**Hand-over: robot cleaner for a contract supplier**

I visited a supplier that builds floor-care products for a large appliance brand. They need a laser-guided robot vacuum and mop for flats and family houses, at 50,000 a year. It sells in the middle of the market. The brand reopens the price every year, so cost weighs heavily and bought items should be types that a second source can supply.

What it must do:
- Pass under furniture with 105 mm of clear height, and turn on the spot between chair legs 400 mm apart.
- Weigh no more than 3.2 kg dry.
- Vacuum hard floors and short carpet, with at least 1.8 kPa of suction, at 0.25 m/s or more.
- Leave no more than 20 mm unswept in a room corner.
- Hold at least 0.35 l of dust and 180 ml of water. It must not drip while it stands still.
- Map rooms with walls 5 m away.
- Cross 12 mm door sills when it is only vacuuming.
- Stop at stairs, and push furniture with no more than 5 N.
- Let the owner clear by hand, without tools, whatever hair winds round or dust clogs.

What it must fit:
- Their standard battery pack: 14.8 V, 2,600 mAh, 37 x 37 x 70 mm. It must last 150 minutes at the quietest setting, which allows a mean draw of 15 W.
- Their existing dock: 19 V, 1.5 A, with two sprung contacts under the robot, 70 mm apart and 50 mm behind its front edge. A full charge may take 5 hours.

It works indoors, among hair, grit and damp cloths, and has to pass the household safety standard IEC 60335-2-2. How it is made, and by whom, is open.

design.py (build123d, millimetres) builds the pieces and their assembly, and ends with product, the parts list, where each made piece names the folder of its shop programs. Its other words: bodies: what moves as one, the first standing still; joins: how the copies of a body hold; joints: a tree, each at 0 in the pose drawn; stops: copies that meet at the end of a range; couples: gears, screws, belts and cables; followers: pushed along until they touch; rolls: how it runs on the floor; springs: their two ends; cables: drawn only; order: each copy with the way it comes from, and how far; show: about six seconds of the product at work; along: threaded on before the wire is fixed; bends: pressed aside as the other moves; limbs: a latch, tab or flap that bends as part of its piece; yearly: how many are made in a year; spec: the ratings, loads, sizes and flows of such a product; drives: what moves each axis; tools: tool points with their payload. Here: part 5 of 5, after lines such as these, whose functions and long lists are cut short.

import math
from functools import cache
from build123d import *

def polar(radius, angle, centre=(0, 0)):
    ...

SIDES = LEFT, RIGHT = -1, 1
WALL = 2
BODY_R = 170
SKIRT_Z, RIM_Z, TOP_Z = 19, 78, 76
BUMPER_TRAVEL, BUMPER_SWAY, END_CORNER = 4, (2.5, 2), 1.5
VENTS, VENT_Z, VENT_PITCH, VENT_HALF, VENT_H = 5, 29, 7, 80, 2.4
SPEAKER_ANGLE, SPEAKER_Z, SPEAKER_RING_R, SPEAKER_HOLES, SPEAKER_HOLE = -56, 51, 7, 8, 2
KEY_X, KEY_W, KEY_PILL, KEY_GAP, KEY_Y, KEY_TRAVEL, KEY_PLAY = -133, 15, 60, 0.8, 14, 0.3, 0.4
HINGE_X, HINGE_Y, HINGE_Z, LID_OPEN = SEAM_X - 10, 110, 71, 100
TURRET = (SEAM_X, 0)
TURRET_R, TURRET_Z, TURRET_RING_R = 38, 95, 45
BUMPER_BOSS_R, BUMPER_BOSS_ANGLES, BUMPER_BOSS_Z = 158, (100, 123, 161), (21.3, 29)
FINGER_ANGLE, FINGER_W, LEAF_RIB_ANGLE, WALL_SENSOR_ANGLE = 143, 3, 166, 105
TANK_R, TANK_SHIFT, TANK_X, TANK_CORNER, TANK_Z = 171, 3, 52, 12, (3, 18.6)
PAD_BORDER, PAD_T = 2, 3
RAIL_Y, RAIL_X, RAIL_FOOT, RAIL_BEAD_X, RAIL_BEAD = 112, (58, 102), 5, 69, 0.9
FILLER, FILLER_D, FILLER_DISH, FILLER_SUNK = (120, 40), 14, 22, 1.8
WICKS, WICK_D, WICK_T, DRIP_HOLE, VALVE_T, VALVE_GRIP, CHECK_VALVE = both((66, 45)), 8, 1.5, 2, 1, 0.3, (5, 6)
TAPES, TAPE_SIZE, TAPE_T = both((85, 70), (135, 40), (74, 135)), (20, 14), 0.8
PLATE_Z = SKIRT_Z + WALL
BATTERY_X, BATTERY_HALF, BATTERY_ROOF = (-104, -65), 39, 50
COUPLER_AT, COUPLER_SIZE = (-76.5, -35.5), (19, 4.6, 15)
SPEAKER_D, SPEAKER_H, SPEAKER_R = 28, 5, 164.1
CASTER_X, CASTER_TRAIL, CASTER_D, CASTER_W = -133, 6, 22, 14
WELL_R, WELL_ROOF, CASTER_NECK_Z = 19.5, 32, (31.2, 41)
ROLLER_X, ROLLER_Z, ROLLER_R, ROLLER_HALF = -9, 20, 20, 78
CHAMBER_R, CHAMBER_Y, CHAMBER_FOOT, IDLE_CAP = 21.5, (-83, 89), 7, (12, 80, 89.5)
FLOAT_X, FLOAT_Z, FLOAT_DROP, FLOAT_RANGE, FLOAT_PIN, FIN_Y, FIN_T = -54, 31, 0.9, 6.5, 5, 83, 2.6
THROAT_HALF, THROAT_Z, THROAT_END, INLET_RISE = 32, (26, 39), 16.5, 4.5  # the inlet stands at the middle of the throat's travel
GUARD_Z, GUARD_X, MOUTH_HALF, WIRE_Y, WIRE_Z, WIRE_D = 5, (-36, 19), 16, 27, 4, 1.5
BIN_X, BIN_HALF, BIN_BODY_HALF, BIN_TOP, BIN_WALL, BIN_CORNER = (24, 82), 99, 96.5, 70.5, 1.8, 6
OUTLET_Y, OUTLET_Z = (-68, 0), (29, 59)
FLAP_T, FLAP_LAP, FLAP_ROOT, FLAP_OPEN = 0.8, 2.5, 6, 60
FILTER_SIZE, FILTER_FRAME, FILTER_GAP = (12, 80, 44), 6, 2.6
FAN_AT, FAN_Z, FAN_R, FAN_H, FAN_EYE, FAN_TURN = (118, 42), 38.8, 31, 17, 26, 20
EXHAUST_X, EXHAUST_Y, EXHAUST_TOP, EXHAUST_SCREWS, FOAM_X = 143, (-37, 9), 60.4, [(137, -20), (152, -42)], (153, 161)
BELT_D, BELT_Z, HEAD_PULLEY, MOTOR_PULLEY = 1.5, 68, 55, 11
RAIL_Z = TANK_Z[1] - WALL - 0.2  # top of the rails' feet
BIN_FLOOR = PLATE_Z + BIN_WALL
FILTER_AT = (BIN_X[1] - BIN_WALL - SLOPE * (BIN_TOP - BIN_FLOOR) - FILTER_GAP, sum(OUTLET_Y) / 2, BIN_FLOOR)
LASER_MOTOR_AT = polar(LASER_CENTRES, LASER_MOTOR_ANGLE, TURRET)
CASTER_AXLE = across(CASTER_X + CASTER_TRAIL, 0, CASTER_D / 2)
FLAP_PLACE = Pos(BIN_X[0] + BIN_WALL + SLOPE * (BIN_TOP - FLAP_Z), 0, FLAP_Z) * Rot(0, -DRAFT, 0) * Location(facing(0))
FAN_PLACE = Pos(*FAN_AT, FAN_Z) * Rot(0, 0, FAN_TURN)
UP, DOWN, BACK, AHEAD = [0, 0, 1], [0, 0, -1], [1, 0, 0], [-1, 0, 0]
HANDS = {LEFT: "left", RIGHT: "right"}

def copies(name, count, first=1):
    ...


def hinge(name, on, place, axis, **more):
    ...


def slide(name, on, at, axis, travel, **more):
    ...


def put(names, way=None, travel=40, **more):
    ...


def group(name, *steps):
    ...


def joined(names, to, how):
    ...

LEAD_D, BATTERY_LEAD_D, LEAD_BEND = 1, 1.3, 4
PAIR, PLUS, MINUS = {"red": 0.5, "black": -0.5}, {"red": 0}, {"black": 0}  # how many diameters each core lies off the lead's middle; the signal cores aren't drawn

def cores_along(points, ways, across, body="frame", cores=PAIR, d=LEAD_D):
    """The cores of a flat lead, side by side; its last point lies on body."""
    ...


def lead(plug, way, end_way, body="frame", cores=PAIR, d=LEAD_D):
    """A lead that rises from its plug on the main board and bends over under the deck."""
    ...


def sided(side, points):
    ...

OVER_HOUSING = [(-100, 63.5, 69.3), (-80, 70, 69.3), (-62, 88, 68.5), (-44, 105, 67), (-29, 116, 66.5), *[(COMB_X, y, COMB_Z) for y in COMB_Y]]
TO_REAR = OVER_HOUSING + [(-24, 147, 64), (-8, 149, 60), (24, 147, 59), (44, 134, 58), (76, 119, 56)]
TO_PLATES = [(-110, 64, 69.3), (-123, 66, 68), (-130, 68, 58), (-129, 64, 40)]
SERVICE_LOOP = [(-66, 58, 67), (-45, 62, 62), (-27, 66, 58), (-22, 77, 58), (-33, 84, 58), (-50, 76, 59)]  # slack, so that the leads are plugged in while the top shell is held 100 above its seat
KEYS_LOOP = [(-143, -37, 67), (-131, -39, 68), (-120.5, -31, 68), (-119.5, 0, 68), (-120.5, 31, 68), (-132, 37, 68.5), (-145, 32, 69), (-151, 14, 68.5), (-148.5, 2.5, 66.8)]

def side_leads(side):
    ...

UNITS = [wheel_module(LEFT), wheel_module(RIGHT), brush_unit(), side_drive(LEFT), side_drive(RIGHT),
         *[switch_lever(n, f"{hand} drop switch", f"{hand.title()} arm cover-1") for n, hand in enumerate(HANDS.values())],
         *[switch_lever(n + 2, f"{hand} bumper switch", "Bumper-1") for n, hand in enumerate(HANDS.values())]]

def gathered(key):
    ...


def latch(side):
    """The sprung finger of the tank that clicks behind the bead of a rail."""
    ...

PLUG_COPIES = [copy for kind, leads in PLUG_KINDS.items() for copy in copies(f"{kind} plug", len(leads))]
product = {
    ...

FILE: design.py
    "bodies": {
        "frame": ["Chassis-1"],
        **{name: members for unit in UNITS for name, members in unit["bodies"].items()},
        "caster": ["Caster fork-1", "Caster stem-1", "Caster clip-1", "Caster pin-1"], "caster roller": ["Caster roller-1"],
        "laser head": ["Laser head-1"], "laser rotor": ["Laser rotor-1", "Laser pulley-1"], "fan": ["Fan impeller-1"],
        "bumper": ["Bumper-1", "Nose window-1", "Bumper strip-1", "Wall sensor-1", "Dock sensor-1", *copies("Side window", 2), *copies("Strip screw", 6)],
        "lid": ["Lid-1", "Lid magnet-1", *copies("Lid hinge", 2)], "power key": ["Key-1", "Key plunger-1"], "home key": ["Key-2", "Key plunger-2"],  # a key only rests on its plunger
        "bin": ["Bin-1", "Bin lid-1", "Bin seal-1", "Bin flap-1", "Filter-1", "Duct gasket-2", "Magnet-1"],
        "tank": ["Tank tray-1", "Tank top-1", "Tank plug-1", "Magnet-2", "Check valve-1", *copies("Drip valve", 2), *copies("Wick", 2), *copies("Hook tape", 6)], "pad": ["Mop pad-1"]},
    # The welds are ultrasonic; the ridges that melt away in them aren't drawn
    "joins": [
        *gathered("joins"),
        *joined(["Caster stem-1", "Caster pin-1"], "Caster fork-1", "press"), ["Caster clip-1", "Caster stem-1", "snap"], ["Laser pulley-1", "Laser rotor-1", "press"],
        *joined(["Nose window-1", *copies("Side window", 2)], "Bumper-1", "weld"), ["Wall sensor-1", "Bumper-1", "glue"], ["Dock sensor-1", "Nose window-1", "glue"],
        *joined(copies("Lid hinge", 2), "Lid-1", "weld"), *joined(copies("Key switch", 2), "Key board-1", "solder"), *joined(PLUG_COPIES, "Main board-1", "solder"),
        *joined(copies("Cliff sensor", 4), "Chassis-1", "glue"), *joined(copies("Charging plate", 2), "Chassis-1", "snap"), ["Battery pad-1", "Chassis-1", "glue"],
        *joined(["Duct gasket-1", "Fan gasket-1", "Plenum gasket-1"], "Fan duct-1", "glue"), ["Speaker gasket-1", "Speaker-1", "glue"], ["Port gasket-1", "Chassis-1", "glue"], ["Pump pad-1", "Pump clamp-1", "glue"],
        ["Air hose-1", "Air pump-1", "press"], ["Air hose-1", "Chassis-1", "press"], ["Bin lid-1", "Bin-1", "snap"], *joined(["Magnet-1", "Bin flap-1", "Duct gasket-2"], "Bin-1", "glue"),
        ["Bin seal-1", "Bin lid-1", "glue"], ["Outlet foam-1", "Exhaust duct-1", "glue"], ["Lid magnet-1", "Lid-1", "glue"], ["Lid magnet-2", "Top shell-1", "glue"],
        ["Tank top-1", "Tank tray-1", "weld"], ["Tank plug-1", "Tank top-1", "snap"], *joined(copies("Wick", 2) + copies("Drip valve", 2), "Tank tray-1", "press"), *joined(copies("Hook tape", 6), "Tank tray-1", "glue"),
        ["Magnet-2", "Tank top-1", "glue"], ["Check valve-1", "Tank top-1", "press"], ["Battery coupler-1", "Chassis-1", "snap"]],
    "joints": [
        *gathered("joints"),
        hinge("caster", "frame", (CASTER_X, 0, WELL_ROOF), UP), hinge("caster roller", "caster", CASTER_AXLE, [0, -1, 0]),
        hinge("laser head", "frame", (*TURRET, BELT_Z), UP), hinge("laser rotor", "frame", (*LASER_MOTOR_AT, BELT_Z), UP), hinge("fan", "frame", FAN_PLACE, DOWN),
        slide("bumper", "frame", (-BUMPER_BOSS_R, 0, PLATE_Z), BACK, BUMPER_TRAVEL),
        hinge("lid", "frame", (HINGE_X, 0, HINGE_Z), [0, -1, 0], range=[0, LID_OPEN], holds_by="hand"),  # shut, its magnets hold it and the bin under it
        *[slide(name, "frame", (KEY_X, side * KEY_Y, TOP_Z), DOWN, KEY_TRAVEL, range=[-KEY_PLAY, KEY_TRAVEL], holds_by=[f"Key switch-{n + 1}", f"Key plunger-{n + 1}"]) for n, (side, name) in enumerate(zip(SIDES, ("power key", "home key")))],
        slide("bin", "frame", (sum(BIN_X) / 2, 0, PLATE_Z), UP, 60, comes_out=True, after={"lid": LID_OPEN}, holds_by="hand"),
        slide("tank", "frame", (RAIL_X[0], 0, RAIL_Z), BACK, 60, comes_out=True, holds_by=["Tank top-1", "Chassis-1"]),
        slide("pad", "tank", (*TAPES[0], PAD_T), BACK, 130, loose=True)],  # it is peeled off its hook tapes
    "limbs": [*[latch(side) for side in SIDES],
              {"name": "flap", "of": "Bin flap-1", "box": [[-BIN_HALF, -BIN_TOP, -1], [BIN_HALF, 0, FLAP_T + 1]], "at": list((FLAP_PLACE * Pos(0, 0, FLAP_T)).position), "axis": [0, -1, 0], "range": [0, FLAP_OPEN]}],
    "followers": [*gathered("followers"), *[{"joint": f"{hand} latch", "between": [f"{hand} latch", "Chassis-1"], "toward": -1} for hand in HANDS.values()]],
    "stops": [
        *gathered("stops"),
        *[{"joint": "bumper", "at": at, "between": ["Bumper strip-1", "Chassis-1"]} for at in (0, BUMPER_TRAVEL)],
        {"joint": "lid", "at": 0, "between": ["Lid-1", "Top shell-1"]}, {"joint": "lid", "at": LID_OPEN, "between": ["Lid hinge-1", "Left wheel housing-1"]},
        {"joint": "bin", "at": 0, "between": ["Bin-1", "Chassis-1"]}, {"joint": "tank", "at": 0, "between": ["Tank top-1", "Chassis-1"]}],
    "couples": [*gathered("couples"), {"follows": "laser rotor", "drive": "laser head", "between": ["Laser pulley-1", "Laser head-1"], "belt": "Laser belt-1"}],
    "springs": gathered("springs"),
    "bends": [*gathered("bends"), ["Bumper spring-1", "Bumper-1"]],
    "drives": [
        *gathered("drives"),
        {"joint": "laser head", "by": ["Laser motor-1", "Laser rotor-1"], "rated": 0.003, "peak": 0.01, "speed": 1800},
        {"joint": "fan", "by": ["Fan housing-1", "Fan impeller-1"], "rated": 0.01, "peak": 0.02, "speed": 108000}],
    "rolls": {"along": AHEAD, "wheels": [["left wheel", "Tyre-1"], ["right wheel", "Tyre-2"], ["caster roller", "Caster roller-1"]]},
    "tools": [{"on": "Bin-1", "at": [sum(BIN_X) / 2, 0, BIN_FLOOR], "payload_kg": 0.1}, {"on": "Tank tray-1", "at": [110, 0, TANK_Z[0]], "payload_kg": 0.21}],
    # Rails: pack 14.8 V, 4.1 A at full suction and 6.6 A with every motor jammed, through a 7 A fuse; dock 19 V, 1.5 A, through the charging plates to a BQ24650, which charges at 0.8 A to 16.8 V by itself.
    # Dock or pack feed the step-down converter for 5 V, 1.5 A, and that 3.3 V, 0.5 A. The power key or the dock starts it and the controller holds it on; switched off, the robot draws 0.1 mA.
    # Wheel motors: one DRV8871 each (limit 0.7 A, which spares the gears); their encoders and drop switches go to the controller, all on the "wheel" leads.
    # Side brushes: one DRV8870 each (limit 0.5 A; the controller reads the shunt and stops a jammed one); the bumper's switches share the "side" leads.
    # Main brush (1 A, cut off at 2 A by its shunt), pump (5 V, 0.2 A), laser motor (5 V, 0.1 A) and speaker: a low-side MOSFET each, on the leads of those names.
    # Fan: 14.8 V, 1.7 A to its own driver, with speed input and tacho. Laser scanner: 5 V, 0.3 A and a serial line to the Linux module, which maps. Cliff, wall, dock, bin and tank sensors: 3.3 V, to the controller's inputs.
    # There is no stop button: on the power key, a dropped wheel or a cliff the controller opens the 14.8 V switch of wheels, brushes and fan, and the 5 V switch of pump and scanner.
    "cables": [
        *side_leads(LEFT), *side_leads(RIGHT),
        *lead("battery", [(-68, -48, 69), (-61, -44, 63), (-66, -38, 59), (-71.5, COUPLER_AT[1], BATTERY_ROOF + WALL + 1)], DOWN, d=BATTERY_LEAD_D),  # three cores of each pole, drawn as one
        *cores_along([(*COUPLER_AT, BATTERY_ROOF + WALL - COUPLER_SIZE[2]), (-74, -36, 22), (-80, -36.5, 16), (-86, -36.8, 22), (-86, -31.7, 32)], [DOWN, DOWN, AHEAD, UP, [0, 1, 0.8]], Vector(0, 1, 0), d=BATTERY_LEAD_D),
        *lead("brush", [(-76, -55, 69), (-58, -52, 69), (-46, -37, 68.5), (-37, -32, 63), (-34.7, -40.2, 58.7)], [0, -1, 0], "brush float"),
        *lead("laser", [*SERVICE_LOOP, (-64, 63, 61), (-73.5, 51, 61), (-78, 42.5, 62), (-86, 37, 64), (-89.6, 29.5, 63.9)], [-0.2, -1, 0]),
        *lead("laser", [*SERVICE_LOOP, (-57, 62, 54), (-52, 50, 42), (-44.6, 44.4, 47.2)], UP),
        *lead("keys", [*KEYS_LOOP, (-141.5, 0, 66.5)], BACK),
        *lead("bumper", [(-156, 8, 68.5), (-161, 3, 62)], DOWN, "bumper"),
        *lead("bumper", [(-137, 48, 68.8), (-118, 61, 69.3), *OVER_HOUSING, (-30, 148, 63), (-39, 153, 51), (*polar(160, WALL_SENSOR_ANGLE), 38)], DOWN, "bumper"),
        *lead("charge", [*TO_PLATES, (-121, 45, 26), (-119, 42.8, 17)], DOWN, cores=PLUS),
        *lead("charge", [*TO_PLATES, (-116, 30, 28), (-108.6, 8, 26), (-108.6, -10, 26), (-116, -24, 24), (-119, -27.2, 17)], DOWN, cores=MINUS),
        *lead("fan", [*TO_REAR, (93, 92, 62), (91, 56, 66), (94, 38, 66.3), (103, 36.5, 66.3)], [*polar(1, FAN_TURN), 0]),
        *lead("bin", [*TO_REAR, (90, 103, 52), (89.5, 87, 42), (88.5, 84, 30.2)], DOWN),
        *lead("tank", sided(LEFT, [*TO_REAR, (101, 106, 48), (107.5, 97, 30.2)]), DOWN),
        *lead("pump", sided(LEFT, [*TO_REAR, (110, 80, 54), (116, 42, 49), (119, 23, 42), (126, 21, 35), (127, 31, 34)]), [0, -1, 0]),
        *lead("speaker", sided(LEFT, [*TO_REAR[:-1], (68, 123, 59), (82, 124.5, 60.5), (*polar(SPEAKER_R - 3.2, -SPEAKER_ANGLE), 60.5)]), [*polar(1, SPEAKER_ANGLE), 0])],
    "order": [
        put("Chassis-1"), put(copies("Cliff sensor", 4), UP, 60), put(copies("Charging plate", 2), DOWN, 20), put("Port gasket-1", DOWN, 20), put("Battery coupler-1", UP),
        group("caster", put("Caster fork-1"), put("Caster stem-1", DOWN, 50), put("Caster roller-1", DOWN), put("Caster pin-1", [0, 1, 0])), put("@caster", DOWN, 50), put("Caster clip-1", AHEAD, 9),
        *gathered("order"),
        group("duct", put("Fan duct-1"), put("Duct gasket-1", AHEAD), put("Fan gasket-1", UP), put("Plenum gasket-1", DOWN)), put("@duct", UP, 60), put("Duct screw-1", UP),
        put(["Fan housing-1", "Fan impeller-1"], UP), put(copies("Fan screw", 3), UP),
        group("exhaust", put("Exhaust duct-1"), put("Outlet foam-1", DOWN)), put("@exhaust", UP, 60), put(copies("Duct screw", 2, 2), UP),
        group("pump", put("Air pump-1"), put("Air hose-1", [0, -1, 0])), put("@pump", UP, 50),
        group("pump clamp", put("Pump clamp-1"), put("Pump pad-1", DOWN)), put("@pump clamp", UP), put(copies("Pump screw", 2), UP),
        put(copies("Hall sensor", 2), UP, 50), put(copies("Sensor screw", 2), UP, 50),
        group("speaker", put("Speaker-1"), put("Speaker gasket-1", [*polar(1, SPEAKER_ANGLE), 0])), put("@speaker", UP),
        put("Bumper spring-1", UP), put(copies("Spring screw", 2), UP),
        group("main board", put("Main board-1"), put(PLUG_COPIES, UP)), put("@main board", UP), put(copies("Board screw", 4), UP),
        group("bin lid", put("Bin lid-1"), put("Bin seal-1", DOWN)),
        group("bin", put("Bin-1"), put("Bin flap-1", path=[[5, 0, 0], [0, 0, 50]]), put("Duct gasket-2", path=[[-3, 0, 0], [0, 0, 50]]), put("Magnet-1", UP, 60),
              put("Filter-1", UP, 60), put("@bin lid", UP)), put("@bin", UP, 60),
        group("bumper", put("Bumper-1"), put("Nose window-1", AHEAD), put("Side window-1", [0, -1, 0]), put("Side window-2", [0, 1, 0]), put("Wall sensor-1", [0, -1, 0]), put("Dock sensor-1", BACK)),
        put("@bumper", AHEAD, 190), put("Bumper strip-1", DOWN, 30), put(copies("Strip screw", 6), DOWN, 20),  # its leads are laid and plugged in before the deck shuts them in
        group("laser", put(["Laser base-1", "Laser head-1"]), put(["Laser motor-1", "Laser rotor-1"], DOWN), put(copies("Laser motor screw", 2), UP), put("Laser pulley-1", UP), put("Laser belt-1", in_place="wound")),
        group("key board", put("Key board-1"), put(["Key switch-1", "Key plunger-1"], UP), put(["Key switch-2", "Key plunger-2"], UP)),
        group("lid", put("Lid-1"), put(["Lid magnet-1", *copies("Lid hinge", 2)], DOWN)),
        group("panel", put("Front panel-1"), put(copies("Key", 2), DOWN)),
        group("top", put("Top shell-1"), put(["Turret cap-1", "Lid magnet-2"], UP), put(copies("Turret screw", 3), DOWN), put("@lid", UP), put("@panel", UP), put(copies("Panel screw", 4), DOWN),
              put("@laser", DOWN, 80), put(copies("Laser screw", 4), DOWN), put("@key board", DOWN, 60), put(copies("Key board screw", 2), DOWN)),
        put("@top", UP, 80), put(copies("Shell screw", 8), DOWN, 70),
        put("Battery pad-1", DOWN, 60), put("Battery pack-1", DOWN, 60), put("Battery cover-1", DOWN, 20), put(copies("Battery screw", 4), DOWN, 20),
        group("tank top", put("Tank top-1"), put(["Magnet-2", "Check valve-1"], DOWN)),
        group("tank", put("Tank tray-1"), put("@tank top", UP), put("Tank plug-1", UP), put(copies("Drip valve", 2), DOWN), put(copies("Wick", 2) + copies("Hook tape", 6), DOWN)),
        *gathered("last"), put("@tank", BACK, 130), put("Mop pad-1", DOWN, 20)],
    "show": [
        {"move": {"laser head": 540, "fan": 2160, "flap": FLAP_OPEN}, "seconds": 1, "steady": True},
        {"move": {"roll": 300, "laser head": 1980, "fan": 7200, "roller": 2160, "left side brush": 720, "right side brush": 720}, "seconds": 2.5, "steady": True},
        {"move": {"bumper": BUMPER_TRAVEL, "brush float": FLOAT_RANGE}, "seconds": 0.3},
        {"move": {"roll": 220, "bumper": 0, "brush float": 0, "laser head": 2520}, "seconds": 0.9},
        {"move": {"lid": LID_OPEN, "flap": 0}, "seconds": 1},
        {"move": {"lid": 0}, "seconds": 0.8}],
    "spec": {"size": [None, 2 * BODY_R, TURRET_Z], "grams": 2800, "volts": 14.8, "watts": 15, "run_hours": 2.5,
             # Air: from the floor to the flap, from the flap to the filter, from the filter to the outlet foam, and from that to the vents. Water: from the filler to a drip hole, over its slit valve.
             "flows": [{"of": "air", "bar": 0.02, "in": [ROLLER_X + MOUTH_HALF - 2, 0, CHAMBER_FOOT + 1], "out": [BIN_X[0] + 0.5, 0, sum(THROAT_Z) / 2 + INLET_RISE], "bore": 6},
                       {"of": "air", "bar": 0.02, "in": [BIN_X[0] + 10, 0, sum(THROAT_Z) / 2 + INLET_RISE], "out": [FILTER_AT[0] - FILTER_SIZE[0] - 3, FILTER_AT[1], sum(OUTLET_Z) / 2], "bore": 10},
                       {"of": "air", "bar": 0.02, "in": [BIN_X[1], FILTER_AT[1], sum(OUTLET_Z) / 2], "out": [FOAM_X[0] - 4, 0, FAN_Z], "bore": 4},
                       {"of": "air", "bar": 0.02, "in": [FOAM_X[1] + 3, 0, FAN_Z], "out": [BODY_R - 1, 0, VENT_Z + 2 * VENT_PITCH], "bore": 2},
                       {"of": "water", "bar": 0.02, "in": [*FILLER, TANK_Z[1] - 2 * WALL], "out": [*WICKS[0], TANK_Z[0] + WICK_T + VALVE_T + 0.5], "bore": 1.5}]},
}
